**Background**

Builders of cranes, tractors and presses run four double-acting cylinders or motors from one fixed pump and want to switch them from a cab or panel. They need a solenoid-operated hydraulic directional control valve for four functions. The maker is a hydraulic-valve machine shop.

**Goals**
- Each function runs both ways. With the power off it returns to neutral, holds its load and lets the pump run unloaded.
- A held port leaks at most 40 cm³/min at 120 bar with oil of 32 mm²/s.
- A load must not sink while its function is being engaged.
- The valve protects the pump. It is delivered set to 180 bar and adjusts from 70 to 220 bar at least. At the delivered setting, full flow must not raise the pump above 250 bar.
- A second function starts while the first works at 150 bar.
- Every function can be worked by hand, with a simple tool, when the power fails.
- A coil can be changed without losing oil.

**Constraints**
- Pump: 80 L/min, 250 bar. Return line: 10 bar, with peaks of 40 bar.
- Mineral oil, -20 to +80 °C, filtered to 10 microns.
- Supply: 12 V DC, falling to 10.8 V and rising to 13.8 V, with a 5 A fuse for each coil. Coils are mostly on for seconds, but one may be left on in air at 40 °C.
- One ISO 4400 form A plug for each direction of each function.
- Work ports G1/2, facing up. Pump and tank ports G3/4, usable from above or from the ends. It must be possible to feed a second valve downstream.
- Mounting: flat plate, two M8 bolts 190 mm apart.
- At most 340 x 270 x 85 mm as shipped, and 15 kg.
- Outdoor use.
- 2,000 a year. Assembly is by hand at a bench, and no assembly line will be built for it.

**Design reasoning**

## What the pump asks of a spool

80 L/min is 1,333 cm³/s. A 16 mm spool with a 10 mm neck leaves π/4 x (16² - 10²) = 122 mm², so the oil runs at 10.9 m/s. A 12 mm spool with a 7.5 mm neck leaves 69 mm² and 19 m/s, which triples the losses. The spool is 16 mm.

| Choice | Taken | Rejected, and why |
|---|---|---|
| Neutral | open bypass through all four spools | closed centre: the pump blows over the relief, 180 bar x 80 / 600 = 24 kW of heat |
| Body | one casting | stacked sections: five joints, each sealing several galleries, for a count that never changes |
| | | drilled steel block: 114 x 231 x 68 mm weighs 14 kg before drilling, without solenoids |
| Actuation | solenoid pushes the spool | pilot pressure: 135 N on 201 mm² needs about 7 bar standing in the bypass, 0.9 kW all day, and eight pilot valves |
| Armature | runs in oil at tank pressure | dry, with a sealed 5 mm pin: 10 bar pushes back with 20 N, most of a weak coil's starting pull |
| Return | two springs in sequence | one spring: see below |

## Timing in 3 mm of stroke

In neutral the lands overlap the work ports by 1 mm towards the feed and 1.5 mm towards tank. At full stroke these edges stand 2 mm and 1.5 mm open. The bypass shuts at 2.6 mm, after both have begun to open, so pressure rises only when the oil has somewhere to go.

Each spool is matched to its bore with 0.008 mm clearance. The gap formula gives about 12 cm³/min from a held port with the spool central, and 2.5 times that, 29 cm³/min, with it against one side.

## Springs against a weak coil

As the bypass reopens, its jet holds the spool back at 2.4 mm with an estimated 100 N at 250 bar. One spring starting at 20 N and reaching 100 N there would need 33 N/mm, or 60 N at 1.2 mm. A hot coil at 10.8 V pulls an estimated 56 N there and would stall.

So a centring spring of 6.7 N/mm gives 20 N in neutral and 40 N shifted. At 2 mm its washer picks up a kick-off spring that adds 54 N, rising to 82 N. With the small override springs, the total at 2.4 mm is 108 N.

Ramped necks towards tank turn the outgoing jet and reduce its pull on the spool. The bypass must be shaped to lessen its own jet's pull, as 8 N in hand is too little to be sure that a load stops. A ramp in its neck would serve one direction only, as the jet enters the neck on one stroke and leaves it on the other; edges that serve both have to be found by test and may cost pressure in neutral.

## The coil and its pitch

630 turns of 0.56 mm wire, 88 mm each on average, make 56 m and 4 ohms: 3 A and 36 W at 12 V, 3.5 A at 13.8 V. The copper fills 0.66 of the window. A 34 mm yoke in its jacket makes the coil 37.5 mm wide, which sets the spools 38 mm apart.

The flux path is magnetic steel except for a 15 mm stainless 304 tube between core and end piece, which sends the flux through the armature. The tube is 20 mm across with a 0.8 mm wall. At 40 bar it carries 4 x 18.4 / 1.6 = 46 N/mm². The coil slides over it and is held by one nut, so it comes off dry.

A 6 mm pin through the end piece works the function by hand. It carries the only moving seal to the outside on the solenoid.

## Relief and load check on one axis

The load check is a ring poppet on a 15 mm seat. It slides on a 10 mm tube that carries pump pressure through it to the relief. A relief fed from behind the check would let a heavy load run out through it.

The relief spring has 64 N/mm. Fitted 5.5 mm short, it puts 350 N on the 5 mm seat's 19.6 mm², or 178 bar. The screw moves 6.2 mm between two stops, from about 50 to 250 bar.

## Galleries in the casting

Eight chambers lie 13 mm apart along each bore, 7 mm wide with 6 mm walls. A wall spanning a 16 mm high gallery, taken as a clamped strip, sees 25 x 16² / (2 x 6²) = 89 N/mm² at 250 bar; the iron breaks at 300. Core shift and fatigue have still to be reckoned in. Cast edges are too rough to time a spool, so machined recesses carry the metering edges. Two cored bridges join the tank galleries at the two ends of the spools, which balances return pressure.

## Pieces, materials and processes

| Piece | Material | Process and what it asks |
|---|---|---|
| Body | iron GJL-300 | sand cast, machined, honed; 1.5° draft, 2 mm stock |
| Spools | 16MnCr5 | turned, case-hardened, ground; sharp edges |
| Relief housing | 16MnCr5 | turned, cross drilled, hardened; seat and poppet bore in one chucking |
| Poppets | 42CrMo4 | turned, hardened, ground |
| Core; pressure tube; end piece | S235; stainless 304; stainless 430 | turned; weldable |
| Armature, coil nut, relief cap, follower | 11SMnPb30 | turned |
| Flange | S235 | sawn from flat bar, milled |
| Push pin | stainless 304 | headed, ground |
| Override pin | brass C360 | turned |
| Washers; yokes; blades and shims | spring steel; DC01; brass C260 | stamped; one thickness each |
| Springs | spring steel | coiled, closed ends |
| Winding | enamelled copper | wound on the bobbin |
| Bobbin; jacket | PPS-GF40; BMC | moulded; the jacket round the finished coil |
| Covers, plugs | LDPE, HDPE | moulded |

At 16,000 solenoids a year, dies and moulds for their small pieces are justified.

**Bought:** O-rings, M6x18 flange screws, M12 adjusting screw and lock nut, M3 inserts, snap ring, G3/4 socket plugs.

## Order of assembly

1. Build the relief with the check on its nose and screw it in. Fit the socket plugs.
2. Slide in the spools from the relief's side, thick grooved stub last.
3. Press pins into armatures and add the shims. Close each armature in its tube, with the override pin and its spring behind it, and laser weld core and end piece to the tube.
4. At each bore end fit washers, O-ring, flange, both springs and the tube. The spring washers with the wider hole go on the relief's side.
5. Slide on the moulded coils and tighten the nuts.
6. See that the pump runs unloaded with the work ports plugged. Test, set the relief, fit covers and shipping plugs.

## Check against the brief

| Target | Verdict |
|---|---|
| Four functions, neutral with power off | missed as drawn for the return against the bypass jet, as 108 N against an estimated 100 N is too little to be sure; the bypass has to be reshaped by test. The rest met in layout |
| Pump unloaded | bypass open; pressure loss to be tested |
| 80 L/min, 250 bar | to be tested |
| Leak 40 cm³/min | to be tested; 29 by calculation with the spool to one side, but 41 if the fit is 0.001 mm wider, so the matching may allow 0.008 mm at most |
| Load does not sink on engaging | missed when a lighter function is already working, as all four share one check; alone, to be tested, as the check has 0.05 mm of play on its tube |
| Relief set to 180 bar, adjustable from 70 to 220 | met by calculation, about 50 to 250, if the spring's free length holds within 0.6 mm; set to 180 on test |
| Pump below 250 bar at full flow | to be tested; estimate 225 |
| Second function at 150 bar | not shown; by estimate it needs 36 + 55 x 150 / 180 = 82 N at 1.7 mm and a hot coil at 10.8 V has 84 N; 2 N in hand is too little to be sure, so the pull has to rise |
| Hand working | to be tested; about 160 N at the end of the stroke, plus 28 N at 10 bar in the return |
| Coil change without oil loss | met; the sealed tube stays screwed into its flange, and a spanner on its flats holds it while the nut is loosened |
| Return peaks of 40 bar | tube met by calculation, 46 N/mm² against a yield of about 200; fatigue of its welds to be worked out and pulse tested |
| Oil and filter | nitrile seals suit the oil; wear and sticking to be tested |
| 10.8 V, hot | to be tested once the pull is raised |
| Fuse 5 A | met; 3.45 / 0.84 = 4.1 A at 13.8 V with the winding at -20 °C |
| Coil left on at 40 °C | to be tested; estimate 140 °C, or 180 °C at 13.8 V, so the wire needs an enamel good for more than 180 °C, and the nitrile O-rings near the coil, good for about 100 °C, may have to be HNBR |
| Plugs, ports, bolts | met; eight form A plugs, G1/2 facing up, G3/4 above and at the ends, M8 holes 190 mm apart |
| Second valve downstream | port and seat provided; needs a separate sleeve, which has still to be drawn |
| Size | met, 308 x 244 x 74.5 mm of 340 x 270 x 85 |
| Mass | met, 13.4 kg of 15 |
| Outdoor use | paint, plating and moulded coils; to be tested |
| 2,000 a year, bench assembly | to be tested; at 250 days a year it means 8 valves and 64 solenoids a day |

Weak spots:
- The hot coil at 10.8 V has an estimated 105 N where 98 N is needed at 2 mm. Against 180 bar, a second function needs 91 N at 1.7 mm and gets 84 N, so it gives only part flow until the pressure falls. The pole has to be reshaped for more pull at both places.
- A blocked return line overloads the solenoid tubes. The spare tank port needs a relief valve for the full return flow, which exceeds the pump's 80 L/min when a cylinder retracts, with its own line to the reservoir, set above the 40 bar peaks and below what the tubes prove to bear. The flow has to be worked out from the builder's cylinders, and the setting from a burst test of the tubes.
- The override spring has an estimated fatigue safety of only 1.2, and needs a lower load, or thicker wire at the same load.
- A spool put in backwards shuts the bypass and opens A, and with equal stubs only a groove would warn the fitter. So the stub is 7 mm thick on the relief's side and 6 mm on the other, each with a washer to suit. Reversed, the thick stub can't enter the other washer's 6.3 mm hole. Even with the spool pushed 4 mm away, the washers then hold the tube 2.3 mm off its flange. A reversed spool can still be closed in if the washers are swapped too, so the instructions have the pump seen to run unloaded, with the work ports plugged, after any work on a spool.
- The flange screw holes leave 3.2 mm of iron to the A ports. Its stress at 250 bar has to be worked out; shallower holes would leave more.
- One load check serves the feed gallery of all four functions, so a heavy load can sink into a lighter function that is already working. Each function needs its own, between the feed gallery and its spool; that means a new core and may take the 10.5 mm of height left.

## Before release

The model that follows has no relief valve on the spare tank port, no load check for each function and no reshaped bypass yet. All three hold up its release, as each fault can injure someone.

design.py (build123d, millimetres) builds the pieces and their assembly, and ends with product, the parts list, where each made piece names the folder of its shop programs. Its other words: bodies: what moves as one, the first standing still; joins: how the copies of a body hold; joints: a tree, each at 0 in the pose drawn; flexible: thin and springy; stops: copies that meet at the end of a range; followers: pushed along until they touch; springs: their two ends; order: each copy with the way it comes from, and how far; show: about six seconds of the product at work; stands: false if it is held, hung or bolted down; mounted: what a wall, door or bench holds; yearly: how many are made in a year; spec: the ratings, loads, sizes and flows of such a product. Part 1 of 2:

FILE: design.py
"""Four-spool solenoid monoblock directional valve, 80 L/min, 250 bar, 12 V DC.

X runs along the spools, Y from the inlet to the outlet. Turned pieces lie along their own Z,
which points away from the body; their outlines are lists of (diameter, z).
"""
from functools import cache
from math import copysign, cos, radians, sqrt, tan

from build123d import *


# ---- Body
PITCH = 38
SPOOL_Y = [PITCH * (i - 1.5) for i in range(4)]
AXIS_Z = 30  # height of all level bores, and the parting of the casting
FACE_X = 57  # the two solenoid faces
BELLY_Z, DECK_Z, PORT_Z = 6, 53, 68
NEAR_Y, FAR_Y, FAR_CORNER = -80, 109, 18
DRAFT, STOCK, BLEND = 1.5, 2, 2
LEAN = tan(radians(DRAFT))
EDGE_BREAK = 0.3  # milled round each machined face, and left out of the model
PORT_X = (-PITCH, 0)  # rows A and B
WORK_PORTS = [(x, y) for x in PORT_X for y in SPOOL_Y]
WORK_BOSS_D, MAIN_BOSS_D, WEB_R, WEB_DROP = 35, 37, 6, 1.5
SIDE_BOSS_D, SIDE_BOSS_L = 37, 26
P_TOP, T_TOP = (11, -93), (-14, 97)
END_Y = (-113, 118)
P_SIDE, T_SIDE, N_SIDE = (P_TOP[0], END_Y[0]), (-20, END_Y[1]), (24, END_Y[1])  # N: carry-over port
RELIEF_Y, RELIEF_BOSS_D = -91, 35
EAR_Y, EAR_Z = -104, (12, 39)
BOLTS, BOLT_D = [(47, -93), (47, 97)], 9  # for M8
FEET, FOOT_D, FOOT_TOP, RAMP_L = [*BOLTS, (-43, -83), (-43, 83)], 15, 14, 26
PIPE_PITCH = 1.814
# "thread" is the reach of a bottoming tap, whose lead takes 1.5 pitches of it
G12 = dict(d=20.955, drill=19, thread=17.25, deep=20)  # ISO 228 G1/2, 14.5 of full thread: A and B
G34 = dict(d=26.441, drill=24.5, thread=19.25, deep=22)  # ISO 228 G3/4, 16.5 of full thread: P, T and N

# Cored galleries along each bore: tank, A, feed, B, tank, bypass, bypass, drain
GALLERY_PITCH, GALLERY_W, GALLERY_H, CHAMBER_D = 13, 7, 16, 26
T1, A, FEED, B, T2, N1, N2, T3 = (GALLERY_PITCH * (i - 3.5) for i in range(8))
BORE_D, RECESS_D, RECESS_W = 16, 19, 10  # recesses carry the machined metering edges
POCKET_D, POCKET_DEEP, LEDGE_D, LEDGE_DEEP = 18.5, 6, 20.5, 3  # seats of the spring washer and the kick-off washer
FACE_SEAL, FACE_SEAL_DEEP = (24, 2), 1.5  # O-ring under each flange
POCKET = [(FACE_SEAL[0] + 2 * FACE_SEAL[1], FACE_SEAL_DEEP), (LEDGE_D, LEDGE_DEEP), (POCKET_D, POCKET_DEEP)]
INLET_Y, OUTLET_Y, LINK_Y, RISER_Z, CORED_PORT_D = (-93, -81), (84, 96), (-75, -70), 51, 21
# Two bridges lead the tank gallery's pressure to the drain side, so that it is the same at both ends of each spool
BRIDGE_Y, BRIDGE_Z, BRIDGE_W, BRIDGE_SKEW = (-PITCH, PITCH), (42, 48), 7, 3.5  # skewed, to pass the flange screws
SLEEVE_D, SLEEVE_Y = 16, 76  # bypass exit, the seat for a carry-over sleeve
SCREW_AT, SCREW_D, SCREW_L, SCREW_TAP, SCREW_DRILL = [(12, 16), (-12, -16)], 6, 18, 9.5, 11
# Relief cavity, as depths from the face
RELIEF_THREAD, RELIEF_PITCH, RELIEF_NOSE_D = 22, 1.5, 18
RELIEF_SEAL, SEAL_GAP, SEAL_W = (20, 2), 1.6, 2.65  # 2 mm cords are squeezed to SEAL_GAP
LEAD_W, LEAD_L = 0.5, 0.85  # 30 degree lead-in for O-rings
RELIEF_TANK, RELIEF_FEED = (11, 18), (26, 48)
RELIEF_SEAL_D = RELIEF_SEAL[0] + 2 * SEAL_GAP
RELIEF_MOUTHS = [(RELIEF_SEAL_D, 0), (RELIEF_NOSE_D, RELIEF_TANK[1])]
CHECK_SEAT, CHECK_SEAT_D = 50, 15

# ---- Spool and centring
STROKE, FEED_LAP, TANK_LAP, UNDERLAP = 3, 1, 1.5, 2.6  # travel at which feed and tank open, and the bypass shuts
SPOOL_D, NECK_D, NECK_R, SHOULDER_D = BORE_D - 0.008, 10, 0.5, 8.5  # each spool is matched to its bore
# The wide stub goes to the relief's side and doesn't enter the other side's washer, so that a reversed spool can't be closed in
STUB_D, WIDE_STUB_D, STUB_L, MARK = 6, 7, 11, (6, 3.5, 1.1)  # MARK: a groove in the wide stub (root, place, width)
SHOULDER, EDGE = FACE_X - POCKET_DEEP, RECESS_W / 2
SPOOL_END = SHOULDER + STUB_L
LANDS = [(A - EDGE - TANK_LAP, A + EDGE + FEED_LAP), (B - EDGE - FEED_LAP, B + EDGE + TANK_LAP),
         (T2 + 2.5, N1 + EDGE - UNDERLAP), (N2 - EDGE + UNDERLAP, T3 - 1.5)]
NECKS = [(LANDS[0][1], LANDS[1][0]), (LANDS[2][1], LANDS[3][0])]  # feed and bypass
# The necks to tank rise in a ramp, which turns the jet and takes most of its pull off the spool
RAMPS, RAMP_D, RAMP_FOOT = [(LANDS[0][0], T1 - 2.5), (LANDS[1][1], LANDS[2][0])], (11.5, 14.5), 2
# Balancing grooves lie where the lands run in the bore under pressure
BALANCE_W, BALANCE_D, BALANCE_PITCH = 0.5, 15, 2
BALANCE = [*(x + side * off for x in (A, B) for side in (-1, 1) for off in (3.2, 4.5)),
           *(first + BALANCE_PITCH * i for first in (LANDS[2][0] + 1.25, LANDS[3][1] - 8.25) for i in range(4))]
CENTRE_D = 2.5  # centre holes
WASHER_D, WASHER_HOLE, WASHER_T, NOTCH_W, NOTCH_R = POCKET_D - 0.5, STUB_D + 0.3, 1, 4, 5.5
KICK_D, KICK_HOLE, KICK_AT = LEDGE_D - 0.5, 12, POCKET_DEEP - LEDGE_DEEP - WASHER_T
CENTRING = dict(wire=1.3, outer=11.2, active_coils=4.5, free_length=22, fitted_length=19)  # 20 N, and 40 N shifted
# The spool picks up a second spring for the last of its stroke: it drives the bypass open against the jet's 100 N
KICK = dict(wire=2.2, outer=16.5, active_coils=3, free_length=18, fitted_length=CENTRING["fitted_length"] - KICK_AT - WASHER_T)  # 54 to 82 N

# ---- Solenoid tube
FLANGE_W, FLANGE_H, FLANGE_T, FLANGE_CORNER, FLANGE_HOLE = 36, 44, 10, 2.5, 6.6
CORE_THREAD, CORE_PITCH, CORE_SEAL, NOSE_L = 22, 1.5, (20, 2), 9.5
CORE_SEAL_D = CORE_SEAL[0] + 2 * SEAL_GAP
COLLAR_D, COLLAR_L = 27, 9.5
TUBE_D, TUBE_WALL, TUBE_L = 20, 0.8, 15  # the non-magnetic gap between core and end piece
SPIGOT_D = TUBE_D - 2 * TUBE_WALL - 0.05
TUBE_AT, POLE_AT, RIM_AT, CUP_D, PIN_HOLE, SPRING_BORE = 32, 37, 38.2, 16.7, 6, 17  # on the core
SPRING_FLOOR = CENTRING["fitted_length"] + WASHER_T - POCKET_DEEP - FLANGE_T
GUIDE_BORE, ARMATURE_D, ARMATURE_L, SPARE = 16.5, 16.4, 25, 1  # SPARE: behind an armature that is pushed back
SLOT_W, SLOT_DEEP = 3, 2  # oil passage along the armature
PIN_D, PIN_SEAT, PIN_PRESS = 5, 10, 0.025  # the pin is pressed home on its hole's floor
SHIM_D, SHIM_HOLE, SHIM_T = 11, 5.2, 0.1
END_L, END_SPIGOT, END_PITCH, END_THREAD = 38.5, 3, 1, (20.5, 33.5)
TIP_D, TIP_FLATS = 16.5, 14
OVERRIDE_D, OVERRIDE_HEAD, OVERRIDE_PROUD, DIMPLE_D = 6, (11.5, 1.5), 1.5, 2.5  # the head, which pushes the armature
OVERRIDE_SEAL, OVERRIDE_GROOVE = (3.5, 1.5), 12
SMALL_SEAL_W = 2  # grooves for 1.5 mm cords
NUT_D, NUT_L, NUT_KNURL, NUT_THREAD = 27, 15.5, 8, 10
# Distances out from the body's face
COIL_AT = FLANGE_T + COLLAR_L
END_AT = FLANGE_T + TUBE_AT + TUBE_L
ARMATURE_AT = FLANGE_T + POLE_AT + STROKE + SHIM_T
PIN_AT = SPOOL_END - FACE_X
PIN_L = ARMATURE_AT + PIN_SEAT - PIN_AT
OVERRIDE_AT = ARMATURE_AT + ARMATURE_L + STROKE + SPARE
OVERRIDE_TRAVEL = 2 * STROKE + SPARE
# A spring in the armature's back returns the override pin against its seal's drag, and keeps the push pin on the spool
RETURN, RETURN_BORE = dict(wire=0.9, outer=9, active_coils=9, free_length=30, fitted_length=17), 9.5
RETURN_AT = OVERRIDE_AT - RETURN["fitted_length"]

# ---- Coil: Z along the tube, Y up
COIL_W, COIL_L, COIL_TOP, COIL_BOTTOM, COIL_EDGE = 37.5, 55, 28, -25, 1.5
PANEL_W, PANEL_Y, PANEL_DEEP = 32, (14.5, 25.5), 0.2  # sunk in the outer end, above the nut
COIL_BORE, JACKET_HOLE, MOULD_DRAFT = TUBE_D + 0.2, 22, 0.6
SLOPE = tan(radians(MOULD_DRAFT))
SKIN, YOKE_T, YOKE_W, YOKE_H, YOKE_BEND, BLADE_SLOT = 1.5, 4, 34, 46, 2, (9, 4)
BOBBIN_L = COIL_L - 2 * (SKIN + YOKE_T)
WINDING_D, WIRE_D, CHEEKS, CHEEK_TAPER = (22.3, 34), 0.56, (1.6, 2.5), 0.3  # the thicker cheek carries the blades
CHEEK_R = 0.5  # where the cheeks meet the barrel
SOCKET_AT, BLADE_OFF, BLADE_W, BLADE_T = 36, 9, 6.3, 0.8  # ISO 4400 form A
BLADE_PROUD, ANCHOR_D, ANCHOR_SUNK, EARTH_FOOT = 13, 2, 2.5, 7
# Each blade has a foot that is pressed into an ear of the bobbin and takes one end of the wire
EAR_W, EAR_TOP, TAG_Y, TAG_END, TAG_PRESS = 23, YOKE_H / 2 - YOKE_T, (15.5, 18), BOBBIN_L - 0.8, 0.04
LEAD_X, LEAD_SLOT, LEAD_LAP = 7, 0.8, 4  # the wire's start comes up a slot in the cheek
INSERT_D, INSERT_L = 4, 5  # M3, for the connector's centre screw
COVER_W, COVER_H, COVER_WALL, COVER_LIP, COVER_CORNER = 31, 15.5, 1.2, 0.8, 2.5
STEP_W, STEP_R, STEP_IN, STEP_Z, LIP_T, VENT_D = 10.8, 4, 7, 9.5, 1.5, 3
STEP_DRAFT = 3  # the halves of the mould shut on each other beside the steps

# ---- Relief cartridge and load check: Z = 0 on the body's face
HOUSING_HEX, HOUSING_HEX_L, HOUSING_COLLAR, CAP_HEX, CAP_L = 24, 18, (28, 4), 24, 21
CAP_THREAD, CAP_THREAD_L, CAP_TAP, CAP_DEEP = 20, 11, 12.5, 15
CHAMBER_BORE, RELIEF_BORE, SEAT_AT, SEAT_D, SEAT_L = 15, 13.5, -RELIEF_TANK[1], 5, 3
# A tube on the nose reaches through the load check into the pump's gallery, and feeds the relief from there
GUIDE_D, GUIDE_PLAY, GUIDE_BORE_D, GUIDE_END, GUIDE_ROOT = 10, 0.05, 6, -54, 12
OUTLET_D, OUTLET_AT = 5, -15  # four holes to tank
NOSE_SEAL, NOSE_GROOVE = (15, 2), -23.5  # a hard ring, as it holds the full pressure across the nose's play
POPPET_CONE, POPPET_FLAT, POPPET_HEAD, POPPET_BACK, RELIEF_LIFT = (2, 7), 10, (RELIEF_BORE - 0.3, 3), 8.5, 1.2
PILOT_D, PILOT_L, FOLLOWER_L, FOLLOWER_SEAL, FOLLOWER_GROOVE = 7.5, 3, 9, (12, 2), 1.2
RELIEF = dict(wire=2.6, outer=13, active_coils=6.5, free_length=35, fitted_length=29.5)  # 180 bar
FOLLOWER_AT = SEAT_AT + POPPET_BACK + RELIEF["fitted_length"]
SET_D, SET_PITCH, SET_L, LOCK_HEX, LOCK_L = 12, 1.75, 30, 18, 6
LOCK_AT, SET_END = HOUSING_HEX_L + CAP_L, FOLLOWER_AT + FOLLOWER_L + SET_L
SET_RANGE = (-4, 2.2)  # mm that the screw goes in, between two stops: 50 to 250 bar
SET_STOP = FOLLOWER_AT - SET_RANGE[1]
GUARD_D, GUARD_L, GUARD_WALL = 14.2, 20, 1.2
CHECK_D, CHECK_HEAD, CHECK_SLEEVE, CHECK_L, CHECK_LIFT = 17.5, 3, 12.4, 11, 3.5
CHECK = dict(wire=0.9, outer=14.5, active_coils=4, free_length=31, fitted_length=CHECK_SEAT - CHECK_HEAD - RELIEF_FEED[0])  # 0.7 bar
CHECK_STOP = CHECK_L + CHECK_LIFT - CHECK_SEAT
RING_WIRE, RING_AT = 0.8, GUIDE_END + 1.5  # DIN 7993 A10: it keeps the check on the cartridge

# ---- Plugs
PLUG_HEAD, PLUG_L, PLUG_KEY, PLUG_SEAL = (32, 6), 14, 12, (27, 1.5)
WORK_PLUG = dict(thread=G12["d"], flange=25.5, grip=18)
MAIN_PLUG = dict(thread=G34["d"], flange=30, grip=22)
BRIM_T, GRIP_H, SHANK_L, PLUG_WALL, RIBS = 2, 4.5, 9, 1.5, 12

LOW = (Align.CENTER, Align.CENTER, Align.MIN)
CUT = Mode.SUBTRACT


def turned(outline, mode=Mode.ADD):
    """Revolves an outline of (diameter, z) about Z."""
    points = [(0, outline[0][1]), *((d / 2, z) for d, z in outline), (0, outline[-1][1])]
    with BuildSketch(Plane.XZ) as half:
        Polygon(*dict.fromkeys(points), align=None)
    revolve(half.sketch, Axis.Z, mode=mode)


def rod(d, start, end, plane=Plane.XY, mode=Mode.ADD):
    with Locations(plane.offset(min(start, end))):
        Cylinder(d / 2, abs(end - start), align=LOW, mode=mode)


def groove(root, start, width):
    with BuildSketch(Plane.XY.offset(start)) as ring:
        Circle(root)
        Circle(root / 2, mode=CUT)
    extrude(ring.sketch, width, mode=CUT)


def block(x, y, z, radius=0, mode=Mode.ADD):
    """A box between pairs of coordinates."""
    with BuildPart(mode=Mode.PRIVATE) as box:
        with Locations((sum(x) / 2, sum(y) / 2, sum(z) / 2)):
            Box(*(abs(b - a) for a, b in (x, y, z)))
        if radius:
            fillet(box.edges(), radius)
    add(box.part, mode=mode)


def lead_in(d, mouth, way, mode=CUT):
    """Chamfers the mouth of a bore that runs from it along Z, up (1) or down (-1)."""
    turned([(d + 2 * LEAD_W, mouth), (d, mouth + way * LEAD_L)], mode)


def hexagon(flats, start, end):
    """A length of hexagon bar with its corners turned off at 30 degrees."""
    with BuildPart(mode=Mode.PRIVATE) as bar:
        with BuildSketch(Plane.XY.offset(start)):
            RegularPolygon(flats / 2, 6, major_radius=False)
        extrude(amount=end - start)
        turned(hexagon_outline(flats, start, end), Mode.INTERSECT)
    add(bar.part)


def hexagon_outline(flats, start, end):
    rise = 2.5 * tan(radians(30))
    return [(flats - 0.5, start), (flats + 4.5, start + rise), (flats + 4.5, end - rise), (flats - 0.5, end)]


def outward(side, y):
    """The frame of a bore in the solenoid face on that side: Z out of the body, Y up."""
    return Plane((side * FACE_X, y, AXIS_Z), (0, side, 0), (side, 0, 0))


def sideways(port):
    side = 1 if port[1] > 0 else -1
    return Plane((*port, AXIS_Z), (-side, 0, 0), (0, side, 0))


def upward(port):
    return Plane.XY.shift_origin((*port, 0)).offset(PORT_Z)


def along_bore(y):
    return Plane.YZ.shift_origin((0, y, AXIS_Z))


STATIONS = [(side, y) for side in (-1, 1) for y in SPOOL_Y]
RELIEF_FACE = outward(-1, RELIEF_Y)
MAIN_PORTS = [upward(P_TOP), upward(T_TOP), sideways(N_SIDE), sideways(P_SIDE), sideways(T_SIDE)]


def drafted(x, y, z):
    """A block that leans in from the parting, upward and downward."""
    with BuildPart(mode=Mode.PRIVATE) as part:
        with BuildSketch(Plane.XY.offset(AXIS_Z)) as plan:
            with Locations((sum(x) / 2, sum(y) / 2)):
                Rectangle(x[1] - x[0], y[1] - y[0])
        for height in z:
            extrude(plan.sketch, height - AXIS_Z, taper=DRAFT)
    return part.part


def drafted_section(y, z):
    down, up = (AXIS_Z - z[0]) * LEAN, (z[1] - AXIS_Z) * LEAN
    Polygon((y[0], AXIS_Z), (y[0] + down, z[0]), (y[1] - down, z[0]), (y[1], AXIS_Z), (y[1] - up, z[1]), (y[0] + up, z[1]), align=None)


def port_bosses():
    """The ten upright bosses, tied together by webs and blended into the deck."""
    rise = PORT_Z - WEB_DROP - AXIS_Z
    with BuildPart(mode=Mode.PRIVATE) as part:
        with BuildSketch(Plane.XY.offset(AXIS_Z)) as plan:
            for ports, d in ((WORK_PORTS, WORK_BOSS_D), ([P_TOP, T_TOP], MAIN_BOSS_D)):
                with Locations(ports):
                    Circle(d / 2 + rise * LEAN + WEB_R)
            offset(amount=-WEB_R)
        outline = plan.sketch.face()
        extrude(Face(outline.outer_wire()), rise, (0, 0, 1), taper=DRAFT)
        for hollow in outline.inner_wires():
            extrude(Pos(0, 0, rise) * Face(hollow), rise, (0, 0, -1), taper=DRAFT, mode=CUT)
        block((-200, 200), (-200, 200), (AXIS_Z, DECK_Z))
        fillet(part.edges().filter_by_position(Axis.Z, DECK_Z - 1, DECK_Z + 1).filter_by(GeomType.LINE, reverse=True), BLEND)
        with BuildPart(mode=Mode.INTERSECT):
            add(drafted((-200, 200), (NEAR_Y + BLEND, FAR_Y - BLEND), [PORT_Z]))
            extrude(Face(outline.outer_wire()), rise, (0, 0, 1), taper=DRAFT)
        for ports, d in ((WORK_PORTS, WORK_BOSS_D), ([P_TOP, T_TOP], MAIN_BOSS_D)):
            with Locations([(*port, PORT_Z - WEB_DROP) for port in ports]):
                Cone(d / 2, d / 2 - 0.4, WEB_DROP + STOCK, align=LOW)
    return part.part


@cache
def casting():
    """The outside of the body as cast, with stock on the faces that are machined."""
    with BuildPart() as part:
        for side in (-1, 1):  # the block, with the relief boss to one side of the inlet and the bolting ear to the other
            with BuildSketch(Plane.YZ.offset(P_TOP[0])) as section:
                drafted_section((NEAR_Y, FAR_Y), (BELLY_Z, DECK_Z))
                if side < 0:
                    with Locations((RELIEF_Y + PITCH / 2, AXIS_Z)):
                        SlotCenterToCenter(PITCH, RELIEF_BOSS_D)
                else:
                    drafted_section((EAR_Y, 0), EAR_Z)
                fillet([v for v in section.vertices() if abs(v.Y - AXIS_Z) > 1 and v.X != RELIEF_Y], BLEND)
            extrude(amount=side * 2 * FACE_X)
        add(port_bosses())
        # A gusset behind the inlet's boss covers the pump's gallery
        add(drafted((P_TOP[0], P_TOP[0] + MAIN_BOSS_D / 2), (P_TOP[1], NEAR_Y + 2 * BLEND), [DECK_Z]))
        add(Pos(FAR_CORNER - FACE_X, FAR_Y) * Rot(0, 0, 45) * drafted((-400, 400), (-400, 0), (0, PORT_Z + 2 * STOCK)), mode=Mode.INTERSECT)
        for port in (P_SIDE, T_SIDE, N_SIDE):
            with BuildSketch(sideways(port).offset(2 * STOCK)) as pad:
                Circle(r := SIDE_BOSS_D / 2)
                if port == P_SIDE:  # it runs up into the upright boss
                    Polygon((0, 0), (r / 2, r * cos(radians(30))), (0, r / cos(radians(30))), (-r / 2, r * cos(radians(30))), align=None)
                    fillet(pad.vertices().sort_by(Axis.Y)[-1], 4)
            extrude(amount=-SIDE_BOSS_L)
        for x, y in FEET:  # the two plain feet ramp up to the belly
            ramp = 0 if (x, y) in BOLTS else RAMP_L
            with BuildSketch(Plane((x, y, -STOCK))):
                Circle(FOOT_D / 2)
            with BuildSketch(Plane((x, y - copysign(ramp / 2, y), FOOT_TOP))):
                Ellipse(FOOT_D / 2 + 1 + ramp / 8, FOOT_D / 2 + 1 + ramp / 2)
            loft(ruled=True)
        add(drafted((-FACE_X - STOCK, FACE_X + STOCK), (END_Y[0] - STOCK, END_Y[1] + STOCK), (-STOCK, PORT_Z + STOCK)), mode=Mode.INTERSECT)
    return part.part


def across(x):
    return x - GALLERY_W / 2, x + GALLERY_W / 2


@cache
def galleries():
    """The oil passages, as the sand core leaves them."""
    band, first, last = (AXIS_Z - GALLERY_H / 2, AXIS_Z + GALLERY_H / 2), SPOOL_Y[0], SPOOL_Y[-1]
    runs = [(T1, LINK_Y[0], OUTLET_Y[0] + 7), (T2, first, OUTLET_Y[1]), (T3, *SPOOL_Y[:2]), (T3, *SPOOL_Y[2:]), (FEED, RELIEF_Y, last),
            (N1, INLET_Y[0], first), (N2, first, SPOOL_Y[1]), (N1, SPOOL_Y[1], SPOOL_Y[2]), (N2, SPOOL_Y[2], last), (N1, last, SLEEVE_Y + 3)]
    with BuildPart() as section:  # round one spool, with the risers to its ports
        rod(BORE_D - 2 * STOCK, -FACE_X, FACE_X, along_bore(0))
        for x in (T1, A, FEED, B, T2, N1, N2, T3):
            rod(CHAMBER_D, *across(x), along_bore(0))
        fillet(section.edges().filter_by(lambda e: e.geom_type == GeomType.CIRCLE and e.radius > BORE_D / 2), BLEND)
        for x in (A, B):
            block(across(x), (-GALLERY_H / 2, GALLERY_H / 2), (AXIS_Z, RISER_Z), BLEND)
    with BuildPart() as links:
        for x, start, end in runs:
            block(across(x), (start, end), band, BLEND)
        for y in BRIDGE_Y:  # the piers of the bridges
            for x in (T1, T3):
                middle = y + x * tan(radians(BRIDGE_SKEW))
                block((x - 3, x + 3), (middle - BRIDGE_W / 2, middle + BRIDGE_W / 2), (AXIS_Z, BRIDGE_Z[1] + 1), BLEND)
        block((T1 + 0.5, N2 + 5), OUTLET_Y, (AXIS_Z - 10, AXIS_Z + 10), BLEND)
        for port, y in ((P_TOP, INLET_Y), (T_TOP, OUTLET_Y)):
            block((port[0] - 7, port[0] + 7), y, (AXIS_Z, RISER_Z - 1), BLEND)
        for port, y in ((P_SIDE, INLET_Y[1] + 1), (T_SIDE, OUTLET_Y[0] + 2), (N_SIDE, OUTLET_Y[0] + 2)):
            rod(CORED_PORT_D, abs(y) - abs(port[1]), 0, sideways(port))
        # Relief cavity, and its way to tank
        rod(RELIEF_NOSE_D - 2 * STOCK, -RELIEF_FEED[0], 0, RELIEF_FACE)
        rod(RELIEF_THREAD + 2, -RELIEF_TANK[1], -RELIEF_TANK[0], RELIEF_FACE)
        rod(RELIEF_NOSE_D + 2 * STOCK, -RELIEF_FEED[1], -RELIEF_FEED[0], RELIEF_FACE)
        block((RELIEF_TANK[0] - FACE_X, RELIEF_TANK[1] - FACE_X), (RELIEF_Y, LINK_Y[1]), band, BLEND)
    with BuildPart() as part:
        add([links.part, *(Pos(0, y) * section.part for y in SPOOL_Y)])
    return part.part


@cache
def bridges():
    """They cross above the other galleries."""
    with BuildPart() as part:
        block((T1 - 2, T3 + 2), (0.5 - BRIDGE_W / 2, BRIDGE_W / 2 - 0.5), BRIDGE_Z, BLEND)
    return [Pos(0, y) * Rot(0, 0, BRIDGE_SKEW) * part.part for y in BRIDGE_Y]


def stepped_hole(*steps):
    """The room of a hole below Z = 0, from (diameter, depth) steps, the widest first."""
    tops = [0, *(deep for _, deep in steps)]
    with BuildPart(mode=Mode.PRIVATE) as hole:
        turned([(d, -z) for (d, deep), top in zip(steps, tops) for z in (top, deep)])
    return hole.part


@cache
def make_body():
    work, main = (stepped_hole((g["d"], g["thread"]), (g["drill"], g["deep"])) for g in (G12, G34))
    pocket = stepped_hole(*POCKET)
    tapped = stepped_hole((SCREW_D, SCREW_TAP), (SCREW_D - 1, SCREW_DRILL))
    with BuildPart() as cavity:
        add(stepped_hole((RELIEF_SEAL_D, SEAL_W), (RELIEF_THREAD, RELIEF_TANK[0] + 1), (RELIEF_NOSE_D, CHECK_SEAT), (CHECK_SEAT_D, FACE_X + P_TOP[0] - 4)))
        for d, deep in RELIEF_MOUTHS:
            lead_in(d, -deep, -1, Mode.ADD)
    with BuildPart() as bore:
        rod(BORE_D, -FACE_X, FACE_X, along_bore(0))
        for x in (A, B, N1, N2):
            rod(RECESS_D, x - RECESS_W / 2, x + RECESS_W / 2, along_bore(0))
        add([outward(side, 0).location * pocket for side in (-1, 1)])
    with BuildPart() as part:
        add(casting())
        block((-FACE_X, FACE_X), END_Y, (0, PORT_Z), mode=Mode.INTERSECT)
        add(galleries() + bridges(), mode=CUT)
        add([*(upward(port).location * work for port in WORK_PORTS), *(face.location * main for face in MAIN_PORTS),
             *(Pos(0, y) * bore.part for y in SPOOL_Y), *each(tapped, 0, [Pos(*at) for at in SCREW_AT]),
             *(upward(bolt).location * stepped_hole((BOLT_D, PORT_Z)) for bolt in BOLTS)], mode=CUT)
        add([RELIEF_FACE.location * cavity.part, sideways(N_SIDE).location * stepped_hole((SLEEVE_D, N_SIDE[1] - SLEEVE_Y))], mode=CUT)
    return part.part


# ---- Spool and centring
def spool_end(side):
    """Stub and shoulder, from the tip inward."""
    stub = WIDE_STUB_D if side < 0 else STUB_D
    return [(d, side * z) for d, z in ((stub - 1, SPOOL_END), (stub, SPOOL_END - 0.5), (stub, SHOULDER), (SHOULDER_D, SHOULDER))]


def ramp(edge, end):
    """A neck to tank, from its metering edge on."""
    return [(RAMP_D[0], edge), (RAMP_D[0], edge + copysign(RAMP_FOOT, end - edge)), (RAMP_D[1], end)]


SPOOL_LEAD = [(SPOOL_D, LANDS[-1][1] - LEAD_L), (SPOOL_D - 2 * LEAD_W, LANDS[-1][1])]  # this land enters the bore first


def make_spool():
    with BuildPart() as part:
        turned([*spool_end(-1), (SHOULDER_D, RAMPS[0][1]), *ramp(*RAMPS[0])[::-1], (SPOOL_D, LANDS[0][0]), (SPOOL_D, LANDS[1][1]),
                *ramp(*RAMPS[1]), (SPOOL_D, LANDS[2][0]), *SPOOL_LEAD, (SHOULDER_D, LANDS[-1][1]), *spool_end(1)[::-1]])
        for start, end in NECKS:
            groove(NECK_D, start, end - start)
        corners = [(NECK_D, z) for neck in NECKS for z in neck] + [ramp(*neck)[0] for neck in RAMPS]
        fillet([e for e in part.edges().filter_by(GeomType.CIRCLE) for d, z in corners if abs(2 * e.radius - d) + abs(e.arc_center.Z - z) < 0.01], NECK_R)
        for middle in BALANCE:
            groove(BALANCE_D, middle - BALANCE_W / 2, BALANCE_W)
        groove(MARK[0], MARK[1] - SPOOL_END, MARK[2])
        for side in (-1, 1):
            turned([(CENTRE_D, side * SPOOL_END), (0, side * (SPOOL_END - CENTRE_D / 2 / tan(radians(30))))], CUT)
    return part.part


def make_spring_washer(hole=WASHER_HOLE):
    with BuildPart() as part:
        with BuildSketch():
            Circle(WASHER_D / 2)
            Circle(hole / 2, mode=CUT)
            with PolarLocations(NOTCH_R + NOTCH_W / 2 + 1, 3):  # they vent the spring chamber to tank
                SlotCenterToCenter(2, NOTCH_W, mode=CUT)
        extrude(amount=WASHER_T)
    return part.part


def make_wide_washer():
    """The spring washer for the relief's side."""
    return make_spring_washer(WIDE_STUB_D + 0.3)


def make_kick_off_washer():
    with BuildPart() as part:
        rod(KICK_D, 0, WASHER_T)
        rod(KICK_HOLE, 0, WASHER_T, mode=CUT)
    return part.part


def make_spring(size):
    with BuildPart() as part:
        rod(size["outer"], 0, size["fitted_length"])
        rod(size["outer"] - 2 * size["wire"], 0, size["fitted_length"], mode=CUT)
    return part.part


def make_centring_spring():
    return make_spring(CENTRING)


def make_kick_off_spring():
    return make_spring(KICK)


# ---- Solenoid tube
def make_flange():
    with BuildPart() as part:
        with BuildSketch() as plate:
            Rectangle(FLANGE_W, FLANGE_H)
            chamfer(plate.vertices(), FLANGE_CORNER)
            Circle(CORE_THREAD / 2, mode=CUT)
            with Locations(SCREW_AT):
                Circle(FLANGE_HOLE / 2, mode=CUT)
        extrude(amount=FLANGE_T)
        rod(CORE_SEAL_D, FLANGE_T - SEAL_W, FLANGE_T, mode=CUT)
        lead_in(CORE_SEAL_D, FLANGE_T, -1)
    return part.part


CORE_NOSE = [(CORE_THREAD - 2, -NOSE_L), (CORE_THREAD, 1 - NOSE_L), (CORE_THREAD, 0),
             (COLLAR_D - 0.6, 0), (COLLAR_D, 0.3), (COLLAR_D, COLLAR_L - 0.3)]
CORE_POLE = [(COLLAR_D - 0.6, COLLAR_L), (TUBE_D, COLLAR_L), (TUBE_D, TUBE_AT), (SPIGOT_D, TUBE_AT),
             (SPIGOT_D, RIM_AT)]  # the armature enters the thin rim as the spool meets the kick-off spring, which raises the pull there


def make_fixed_core():
    with BuildPart() as part:
        turned(CORE_NOSE + CORE_POLE)
        groove(CORE_SEAL[0], -SEAL_W, SEAL_W)
        rod(PIN_HOLE, -NOSE_L, RIM_AT, mode=CUT)
        rod(SPRING_BORE, -NOSE_L, SPRING_FLOOR, mode=CUT)
        rod(CUP_D, POLE_AT, RIM_AT, mode=CUT)
    return part.part


def make_pressure_tube():
    with BuildPart() as part:
        rod(TUBE_D, 0, TUBE_L)
        rod(TUBE_D - 2 * TUBE_WALL, 0, TUBE_L, mode=CUT)
    return part.part


END_INNER = [(SPIGOT_D - 0.6, -END_SPIGOT), (SPIGOT_D, 0.3 - END_SPIGOT), (SPIGOT_D, 0), (TUBE_D, 0)]
END_OUTER = [(TUBE_D, END_THREAD[1] - 0.75), (TIP_D, END_THREAD[1]), (TIP_D, END_L - 0.5), (TIP_D - 1, END_L)]
END_FLOOR = OVERRIDE_AT + OVERRIDE_HEAD[1] - END_AT


def make_end_piece():
    """It guides the armature, and carries the flux into it from the yoke."""
    with BuildPart() as part:
        turned(END_INNER + END_OUTER)
        rod(OVERRIDE_D, -END_SPIGOT, END_L, mode=CUT)
        rod(GUIDE_BORE, -END_SPIGOT, END_FLOOR, mode=CUT)
        lead_in(OVERRIDE_D, END_FLOOR, 1)
        for side in (-1, 1):  # spanner flats, to screw the tube into its flange
            block((side * TIP_FLATS / 2, side * TUBE_D), (-TUBE_D, TUBE_D), (END_THREAD[1], END_L), mode=CUT)
    return part.part


ARMATURE = [(ARMATURE_D - 0.4, 0), (ARMATURE_D, 0.2), (ARMATURE_D, ARMATURE_L - 0.3), (ARMATURE_D - 0.6, ARMATURE_L)]


def make_armature():
    with BuildPart() as part:
        turned(ARMATURE)
        rod(PIN_D, 0, PIN_SEAT, mode=CUT)
        rod(RETURN_BORE, RETURN_AT - ARMATURE_AT, ARMATURE_L, mode=CUT)
        block((-SLOT_W / 2, SLOT_W / 2), (ARMATURE_D / 2 - SLOT_DEEP, ARMATURE_D), (0, ARMATURE_L), mode=CUT)
    return part.part


PUSH_PIN = [(PIN_D - 0.6, 0), (PIN_D + PIN_PRESS, 0.3), (PIN_D + PIN_PRESS, PIN_L - 0.8), (PIN_D - 0.6, PIN_L)]


def make_push_pin():
    with BuildPart() as part:
        turned(PUSH_PIN)
    return part.part


def make_shim():
    with BuildPart() as part:
        rod(SHIM_D, 0, SHIM_T)
        rod(SHIM_HOLE, 0, SHIM_T, mode=CUT)
    return part.part


OVERRIDE_L = END_AT + END_L + OVERRIDE_PROUD - OVERRIDE_AT
OVERRIDE = [(OVERRIDE_HEAD[0], 0), OVERRIDE_HEAD, (OVERRIDE_D - 0.06, OVERRIDE_HEAD[1]),
            (OVERRIDE_D - 0.06, OVERRIDE_L - 0.4), (OVERRIDE_D - 0.8, OVERRIDE_L)]


def make_override_pin():
    with BuildPart() as part:
        turned(OVERRIDE)
        groove(OVERRIDE_SEAL[0], OVERRIDE_GROOVE, SMALL_SEAL_W)
        turned([(0, OVERRIDE_L - DIMPLE_D / 2), (DIMPLE_D, OVERRIDE_L)], CUT)
    return part.part


def make_override_spring():
    return make_spring(RETURN)


NUT = [(NUT_D - 1.2, 0), (NUT_D - 0.6, 0.3), (NUT_D - 0.6, NUT_L - NUT_KNURL - 0.3), (NUT_D, NUT_L - NUT_KNURL),
       (NUT_D, NUT_L - 0.8), (NUT_D - 1.6, NUT_L)]
# An O-ring in the nut's mouth grips the tube, so that the nut doesn't shake loose
NUT_BORE = [(CORE_SEAL_D + 0.6, 0), (CORE_SEAL_D, 0.5), (CORE_SEAL_D, SEAL_W), (TUBE_D + 0.8, SEAL_W), (TUBE_D + 0.8, NUT_L - NUT_THREAD)]


def make_coil_nut():
    with BuildPart() as part:
        turned(NUT)
        rod(TUBE_D, 0, NUT_L, mode=CUT)
        turned(NUT_BORE, CUT)
    return part.part


# ---- Coil
WINDOW = (CHEEKS[0], BOBBIN_L - CHEEKS[1])
EAR_AT = WINDOW[1] + CHEEK_TAPER


def winding_room():
    (inner, outer), (start, end) = WINDING_D, WINDOW
    with BuildPart(mode=Mode.PRIVATE) as part:
        turned([(inner, start), (outer, start - CHEEK_TAPER), (outer, end + CHEEK_TAPER), (inner, end)])
        rod(inner, 0, BOBBIN_L, mode=CUT)
        fillet(part.edges().filter_by(GeomType.CIRCLE).group_by(SortBy.RADIUS)[0], CHEEK_R)
    return part.part


def lead_slot(top, mode):
    """The way out for the wire's start, in the thick cheek."""
    low = sqrt((WINDING_D[0] / 2 + WIRE_D) ** 2 - (LEAD_X - LEAD_SLOT / 2) ** 2)
    block((-LEAD_X - LEAD_SLOT / 2, LEAD_SLOT / 2 - LEAD_X), (low, top), (WINDOW[1], WINDOW[1] + LEAD_SLOT), mode=mode)


def make_winding():
    """Its start and its finish each rise to the foot of a blade, and end there in a bead of solder."""
    tag_x, tag_y = BLADE_OFF - BLADE_T / 2, sum(TAG_Y) / 2
    with BuildPart() as part:
        add(winding_room())
        lead_slot(tag_y + WIRE_D, Mode.ADD)  # the start is sleeved, and fills its slot
        for side, z in ((-1, WINDOW[1] + LEAD_SLOT / 2), (1, WINDOW[1] - 1)):
            with BuildLine() as lead:
                FilletPolyline((side * LEAD_X, TAG_Y[0] - 1, z), (side * LEAD_X, tag_y, z), (side * (tag_x - WIRE_D), tag_y, z - 3), radius=WIRE_D)
            with BuildSketch(Plane(lead.line @ 0, z_dir=lead.line % 0)):
                Circle(WIRE_D / 2)
            sweep()
            block((side * (tag_x - 2 * WIRE_D), side * tag_x), (tag_y - WIRE_D, tag_y + WIRE_D), (z - 2.5 - LEAD_LAP, z - 2.5))
    return part.part


BOBBIN_BORE = [(COIL_BORE + BOBBIN_L * SLOPE, 0), (COIL_BORE, BOBBIN_L / 2), (COIL_BORE + BOBBIN_L * SLOPE, BOBBIN_L)]


def tag_slots():
    with BuildPart(mode=Mode.PRIVATE) as slots:
        with BuildSketch(Plane.XY.offset(EAR_AT)):
            with Locations([(x, sum(TAG_Y) / 2) for x in (-BLADE_OFF, BLADE_OFF)]):
                Rectangle(BLADE_T - TAG_PRESS, TAG_Y[1] - TAG_Y[0] - TAG_PRESS)
        extrude(amount=BOBBIN_L - EAR_AT)
    return slots.part


def make_bobbin():
    with BuildPart() as part:
        rod(WINDING_D[1], 0, BOBBIN_L)
        block((-EAR_W / 2, EAR_W / 2), (0, EAR_TOP), (EAR_AT, BOBBIN_L))
        add([winding_room(), tag_slots()], mode=CUT)
        turned(BOBBIN_BORE, CUT)
        lead_slot(EAR_TOP, CUT)
    return part.part


def make_yoke_half():
    """An angle: its plate lies on Z = 0, its leg runs along Z. Two of them make the frame."""
    top, end = YOKE_H / 2, YOKE_T + BOBBIN_L
    with BuildPart() as part:
        with BuildSketch(Plane.YZ) as angle:
            Polygon((-top, 0), (top, 0), (top, end), (top - YOKE_T, end), (top - YOKE_T, YOKE_T), (-top, YOKE_T), align=None)
            fillet(angle.vertices().sort_by_distance((top, 0))[0], YOKE_BEND + YOKE_T)
            fillet(angle.vertices().sort_by_distance((top - YOKE_T, YOKE_T))[0], YOKE_BEND)
        extrude(amount=YOKE_W / 2, both=True)
        rod(COIL_BORE, 0, YOKE_T, mode=CUT)
        with BuildSketch(Plane.XZ.offset(-top)):  # the blades pass through
            with Locations([(side * BLADE_OFF, SOCKET_AT - SKIN) for side in (-1, 1)]):
                SlotOverall(*BLADE_SLOT, rotation=90)
        extrude(amount=YOKE_T, mode=CUT)
    return part.part


# Y = 0 is the coil's top
TAG_L, (TAG_LOW, TAG_HIGH) = SKIN + YOKE_T + TAG_END - SOCKET_AT, (y - COIL_TOP for y in TAG_Y)
BLADE_TIP = [(BLADE_W / 2, BLADE_PROUD - 1), (BLADE_W / 2 - 1, BLADE_PROUD), (1 - BLADE_W / 2, BLADE_PROUD), (-BLADE_W / 2, BLADE_PROUD - 1)]
BLADE = [*BLADE_TIP, (-BLADE_W / 2, TAG_HIGH), (-TAG_L, TAG_HIGH), (-TAG_L, TAG_LOW), (BLADE_W / 2, TAG_LOW)]


def make_blade():
    with BuildPart() as part:
        with BuildSketch():
            Polygon(*BLADE, align=None)
            with Locations((0, -ANCHOR_SUNK)):
                Circle(ANCHOR_D / 2, mode=CUT)
        extrude(amount=BLADE_T / 2, both=True)
    return part.part


EARTH_Y = YOKE_H / 2 - COIL_TOP


def make_earth_blade():
    t = BLADE_T / 2
    with BuildPart() as part:
        with BuildSketch(Plane.YZ) as angle:
            Polygon((EARTH_Y, t), (EARTH_Y, t - EARTH_FOOT), (EARTH_Y + BLADE_T, t - EARTH_FOOT), (EARTH_Y + BLADE_T, -t),
                    (BLADE_PROUD, -t), (BLADE_PROUD, t), align=None)
            fillet(angle.vertices().sort_by_distance((EARTH_Y, t))[0], 2 * BLADE_T)
            fillet(angle.vertices().sort_by_distance((EARTH_Y + BLADE_T, -t))[0], BLADE_T)
        extrude(amount=BLADE_W / 2, both=True)
        chamfer(part.edges().filter_by(Axis.Z).group_by(Axis.Y)[-1], 1)
        rod(ANCHOR_D, -EARTH_Y - BLADE_T, -EARTH_Y, Plane.XZ.shift_origin((0, 0, t - EARTH_FOOT + ANCHOR_SUNK)), CUT)  # it takes the solder
    return part.part


def make_connector_nut():
    with BuildPart() as part:
        rod(INSERT_D, -INSERT_L, 0)
        rod(3, -INSERT_L, 0, mode=CUT)
    return part.part


# Places within the coil
SOCKET = Plane((0, COIL_TOP, SOCKET_AT), (1, 0, 0), (0, 1, 0)).location
IN_BOBBIN = Pos(0, 0, SKIN + YOKE_T)
IN_YOKES = [Pos(0, 0, SKIN), Pos(0, 0, COIL_L - SKIN) * Rot(180, 0, 0)]
IN_BLADES = [Pos(side * BLADE_OFF, COIL_TOP, SOCKET_AT) * Rot(0, 90, 0) for side in (-1, 1)]
IN_EARTH = Pos(0, COIL_TOP, SOCKET_AT - BLADE_OFF)


@cache
def coil_inserts():
    """All that stands in the jacket's mould."""
    return [IN_BOBBIN * make_bobbin(), IN_BOBBIN * make_winding(), *(at * make_yoke_half() for at in IN_YOKES),
            *(at * make_blade() for at in IN_BLADES), IN_EARTH * make_earth_blade(), SOCKET * make_connector_nut()]


@cache
def coil_block():
    # The jacket's outside narrows outward for draft, all but the connector's face
    with BuildPart() as part:
        for z, lean in ((0, 0), (COIL_L, COIL_L * SLOPE)):
            with BuildSketch(Plane.XY.offset(z)):
                with Locations((0, (COIL_TOP + COIL_BOTTOM + lean) / 2)):
                    RectangleRounded(COIL_W - 2 * lean, COIL_TOP - COIL_BOTTOM - lean, COIL_EDGE)
        loft(ruled=True)
        fillet(part.edges().group_by(Axis.Z)[-1], COIL_EDGE - 0.3)
        block((-PANEL_W / 2, PANEL_W / 2), PANEL_Y, (COIL_L - PANEL_DEEP, COIL_L), mode=CUT)
    return part.part


def make_coil_jacket():
    with BuildPart() as part:
        add(coil_block())
        rod(COIL_BORE, 0, COIL_L, mode=CUT)
        for end in (0, COIL_L - SKIN):
            rod(JACKET_HOLE, end, end + SKIN, mode=CUT)
        rod(3, -INSERT_L, 0, Plane(SOCKET), CUT)
        add(coil_inserts(), mode=CUT)
    return part.solids().sort_by(SortBy.VOLUME)[-1]  # the rooms that the inserts shut in stay empty


def cover_steps(grown=0):
    """The four steps in the cover's top, or the room that their walls take inside."""
    with BuildPart(mode=Mode.PRIVATE) as steps:
        with BuildSketch(Plane.XY.offset(STEP_Z - grown)):
            with PolarLocations(STEP_IN + COVER_W / 4, 4):
                RectangleRounded(COVER_W / 2 + 2 * grown, STEP_W + 2 * grown, STEP_R + grown)
        extrude(amount=COVER_H, taper=-STEP_DRAFT)
    return steps.part


def cover_room():
    with BuildPart(mode=Mode.PRIVATE) as room:
        with BuildSketch():
            RectangleRounded(COVER_W - 2 * COVER_WALL, COVER_W - 2 * COVER_WALL, COVER_CORNER - COVER_WALL)
        extrude(amount=COVER_H - COVER_WALL, taper=MOULD_DRAFT)
        add(cover_steps(COVER_WALL), mode=CUT)
    return room.part


def make_terminal_cover():
    with BuildPart() as part:
        with BuildSketch():
            RectangleRounded(COVER_W, COVER_W, COVER_CORNER)
        extrude(amount=COVER_H - LIP_T, taper=-MOULD_DRAFT)
        with BuildSketch(Plane.XY.offset(COVER_H - LIP_T)):
            RectangleRounded(COVER_W + 2 * COVER_LIP, COVER_W + 2 * COVER_LIP, COVER_CORNER + COVER_LIP)
        extrude(amount=LIP_T, taper=10)
        add([cover_steps(), cover_room()], mode=CUT)
        with BuildSketch():  # slots that grip the three blades, and a hole in the fourth step
            with PolarLocations(BLADE_OFF, 3, 0, 270):
                Rectangle(BLADE_T - 0.2, BLADE_W - 0.2)
            with Locations((0, -STEP_IN - VENT_D)):
                Circle(VENT_D / 2)
        extrude(amount=COVER_H, mode=CUT)
    return part.part


# ---- Relief cartridge and load check
HOUSING_END = HOUSING_HEX_L + CAP_THREAD_L
HOUSING_TUBE = [(GUIDE_D - 0.6, GUIDE_END), (GUIDE_D - GUIDE_PLAY, GUIDE_END + 0.4), (GUIDE_D - GUIDE_PLAY, CHECK_STOP),
                (GUIDE_ROOT, CHECK_STOP), (GUIDE_ROOT, -RELIEF_FEED[0])]
HOUSING_NOSE = [(RELIEF_NOSE_D - 1, -RELIEF_FEED[0]), (RELIEF_NOSE_D - 0.05, 0.8 - RELIEF_FEED[0]), (RELIEF_NOSE_D - 0.05, -RELIEF_TANK[0])]
HOUSING_MIDDLE = [(RELIEF_THREAD - 2, -RELIEF_TANK[0]), (RELIEF_THREAD, 1 - RELIEF_TANK[0]), (RELIEF_THREAD, 0),
                  (HOUSING_COLLAR[0] - 0.6, 0), (HOUSING_COLLAR[0], 0.3)]
HOUSING_TAIL = [(HOUSING_COLLAR[0], HOUSING_HEX_L - 0.8), (HOUSING_COLLAR[0] - 3, HOUSING_HEX_L), (CAP_THREAD, HOUSING_HEX_L),
                (CAP_THREAD, HOUSING_END - 1), (CAP_THREAD - 2, HOUSING_END)]
HOUSING_INLET = [(GUIDE_BORE_D, GUIDE_END), (GUIDE_BORE_D, SEAT_AT - SEAT_L), (SEAT_D, SEAT_AT - SEAT_L + 0.2), (SEAT_D, SEAT_AT), (RELIEF_BORE, SEAT_AT)]
HOUSING_BORE = [(RELIEF_BORE, SET_STOP), (CHAMBER_BORE, SET_STOP), (CHAMBER_BORE, HOUSING_END - LEAD_L), (CHAMBER_BORE + 2 * LEAD_W, HOUSING_END)]
TAIL_RELIEF = (CAP_THREAD - 2, HOUSING_HEX_L, 2.5)
RING_ROOT, RING_GROOVE = GUIDE_D - RING_WIRE, 1


def make_relief_housing():
    with BuildPart() as part:
        turned(HOUSING_TUBE + HOUSING_NOSE + HOUSING_MIDDLE + HOUSING_TAIL)
        groove(RELIEF_SEAL[0], -SEAL_W, SEAL_W)
        groove(NOSE_SEAL[0], NOSE_GROOVE, SEAL_W)
        groove(*TAIL_RELIEF)
        with Locations((0, 0, RING_AT)):
            Torus((RING_ROOT + RING_GROOVE) / 2, RING_GROOVE / 2, mode=CUT)
        with BuildSketch(Plane.XY.offset(HOUSING_COLLAR[1])):
            Circle(HOUSING_HEX)
            RegularPolygon(HOUSING_HEX / 2, 6, major_radius=False, mode=CUT)
        extrude(amount=HOUSING_HEX_L, mode=CUT)
        turned(HOUSING_INLET + HOUSING_BORE, CUT)
        for plane in (Plane.XZ, Plane.YZ):
            rod(OUTLET_D, -HOUSING_HEX, HOUSING_HEX, plane.shift_origin((0, 0, OUTLET_AT)), CUT)
    return part.part


def make_relief_cap():
    with BuildPart() as part:
        hexagon(CAP_HEX, 0, CAP_L)
        rod(CAP_THREAD, 0, CAP_TAP, mode=CUT)
        rod(CAP_THREAD - RELIEF_PITCH, 0, CAP_DEEP, mode=CUT)
        rod(SET_D, 0, CAP_L, mode=CUT)
    return part.part


# Z = 0 where the cone meets its seat. The flat behind the cone turns the jet outward, which would otherwise pull the poppet shut;
# the head fits the bore closely and damps it.
POPPET_FACE = [*((d, (d - SEAT_D) / 2) for d in POPPET_CONE), (POPPET_FLAT, (POPPET_CONE[1] - SEAT_D) / 2)]
POPPET_SIDE = [(POPPET_FLAT, POPPET_BACK - POPPET_HEAD[1]), (POPPET_HEAD[0], POPPET_BACK - POPPET_HEAD[1]), (POPPET_HEAD[0], POPPET_BACK)]
POPPET_TAIL = [(PILOT_D, POPPET_BACK), (PILOT_D, POPPET_BACK + PILOT_L - 0.5), (PILOT_D - 1, POPPET_BACK + PILOT_L)]


def make_relief_poppet():
    with BuildPart() as part:
        turned(POPPET_FACE + POPPET_SIDE + POPPET_TAIL)
    return part.part


def make_relief_spring():
    return make_spring(RELIEF)

FOLLOWER = [(PILOT_D - 1, -PILOT_L), (PILOT_D, 0.5 - PILOT_L), (PILOT_D, 0), (CHAMBER_BORE - 0.6, 0),
            (CHAMBER_BORE - 0.08, 0.3), (CHAMBER_BORE - 0.08, FOLLOWER_L)]


def make_spring_follower():
    with BuildPart() as part:
        turned(FOLLOWER)
        groove(FOLLOWER_SEAL[0], FOLLOWER_GROOVE, SEAL_W)
    return part.part


CHECK_CONE = [(d, (d - CHECK_SEAT_D) / 2) for d in (CHECK_SEAT_D - 2, CHECK_D)]
CHECK_BACK = [(CHECK_D, CHECK_HEAD), (CHECK_SLEEVE, CHECK_HEAD), (CHECK_SLEEVE, CHECK_L)]


def make_check_poppet():
    """A ring that slides on the relief's tube. Z = 0 where the cone meets its seat."""
    with BuildPart() as part:
        turned(CHECK_CONE + CHECK_BACK)
        rod(GUIDE_D, -CHECK_L, CHECK_L, mode=CUT)
    return part.part


def make_check_spring():
    return make_spring(CHECK)


GUARD_BORE = [(SET_D + 0.3, 0), (SET_D - 0.2, 2), (SET_D - 0.55, GUARD_L - GUARD_WALL)]  # it stretches over the screw's thread


def make_guard_cap():
    with BuildPart() as part:
        turned([(GUARD_D, 0), (GUARD_D - 2 * GUARD_L * SLOPE, GUARD_L)])
        fillet(part.edges().group_by(Axis.Z)[-1], 1)
        turned(GUARD_BORE, CUT)
    return part.part


# ---- Shipping plugs: Z = 0 on the port's face
def make_shipping_plug(thread, flange, grip):
    with BuildPart() as part:
        turned([(thread - 2, -SHANK_L), (thread, 1 - SHANK_L), (thread, 0), (flange, 0), (flange - 0.6, BRIM_T)])
        turned([(thread - 4, -SHANK_L), (thread - 4.5, 0)], CUT)
        with BuildSketch(Plane.XY.offset(BRIM_T)):
            Circle(grip / 2)
        extrude(amount=GRIP_H, taper=2)
        with BuildSketch(Plane.XY.offset(BRIM_T)):
            with PolarLocations(grip / 2 - 0.2, RIBS):
                Rectangle(1.6, 1.2)
        extrude(amount=GRIP_H - 0.3, taper=2)
        with BuildSketch(Plane.XY.offset(BRIM_T + GRIP_H)):  # two hollows, with a bar between them
            Circle(grip / 2 - PLUG_WALL)
            Rectangle(grip, PLUG_WALL, mode=CUT)
        extrude(amount=-GRIP_H, taper=2, mode=CUT)
    return part.part


def make_work_port_plug():
    return make_shipping_plug(**WORK_PLUG)


def make_main_port_plug():
    return make_shipping_plug(**MAIN_PLUG)


# ---- Bought parts
def make_o_ring(bore, cord):
    with BuildPart() as part:
        Torus((bore + cord) / 2, cord / 2)
    return part.part


def make_snap_ring():
    with BuildPart() as part:
        Torus((RING_ROOT + RING_WIRE) / 2, RING_WIRE / 2, major_angle=335)
    return part.part


def key_socket(flats, top, deep):
    with BuildSketch(Plane.XY.offset(top)) as key:
        RegularPolygon(flats / 2, 6, major_radius=False)
    extrude(key.sketch, -deep, mode=CUT)


def make_socket_plug():
    (d, high), thread, (bore, cord) = PLUG_HEAD, G34["d"], PLUG_SEAL
    with BuildPart() as part:
        turned([(thread - 2.5, -PLUG_L), (thread, 1.25 - PLUG_L), (thread, 0.75 * cord), (bore + 2.4 * cord, 0.75 * cord),
                (bore + 2.4 * cord, 0), (d, 0), (d, high - 0.6), (d - 1.2, high)])
        key_socket(PLUG_KEY, high, 9)
    return part.part


def make_flange_screw():
    with BuildPart() as part:
        turned([(4.8, -SCREW_L), (SCREW_D, 0.6 - SCREW_L), (SCREW_D, 0), (10, 0), (10, 5.4), (9, 6)])
        key_socket(5, 6, 3.3)
    return part.part


def make_adjusting_screw():
    with BuildPart() as part:
        turned([(SET_D - 1.2, -SET_L), (SET_D, 0.6 - SET_L), (SET_D, 0)])
        key_socket(6, 0, 8)
    return part.part
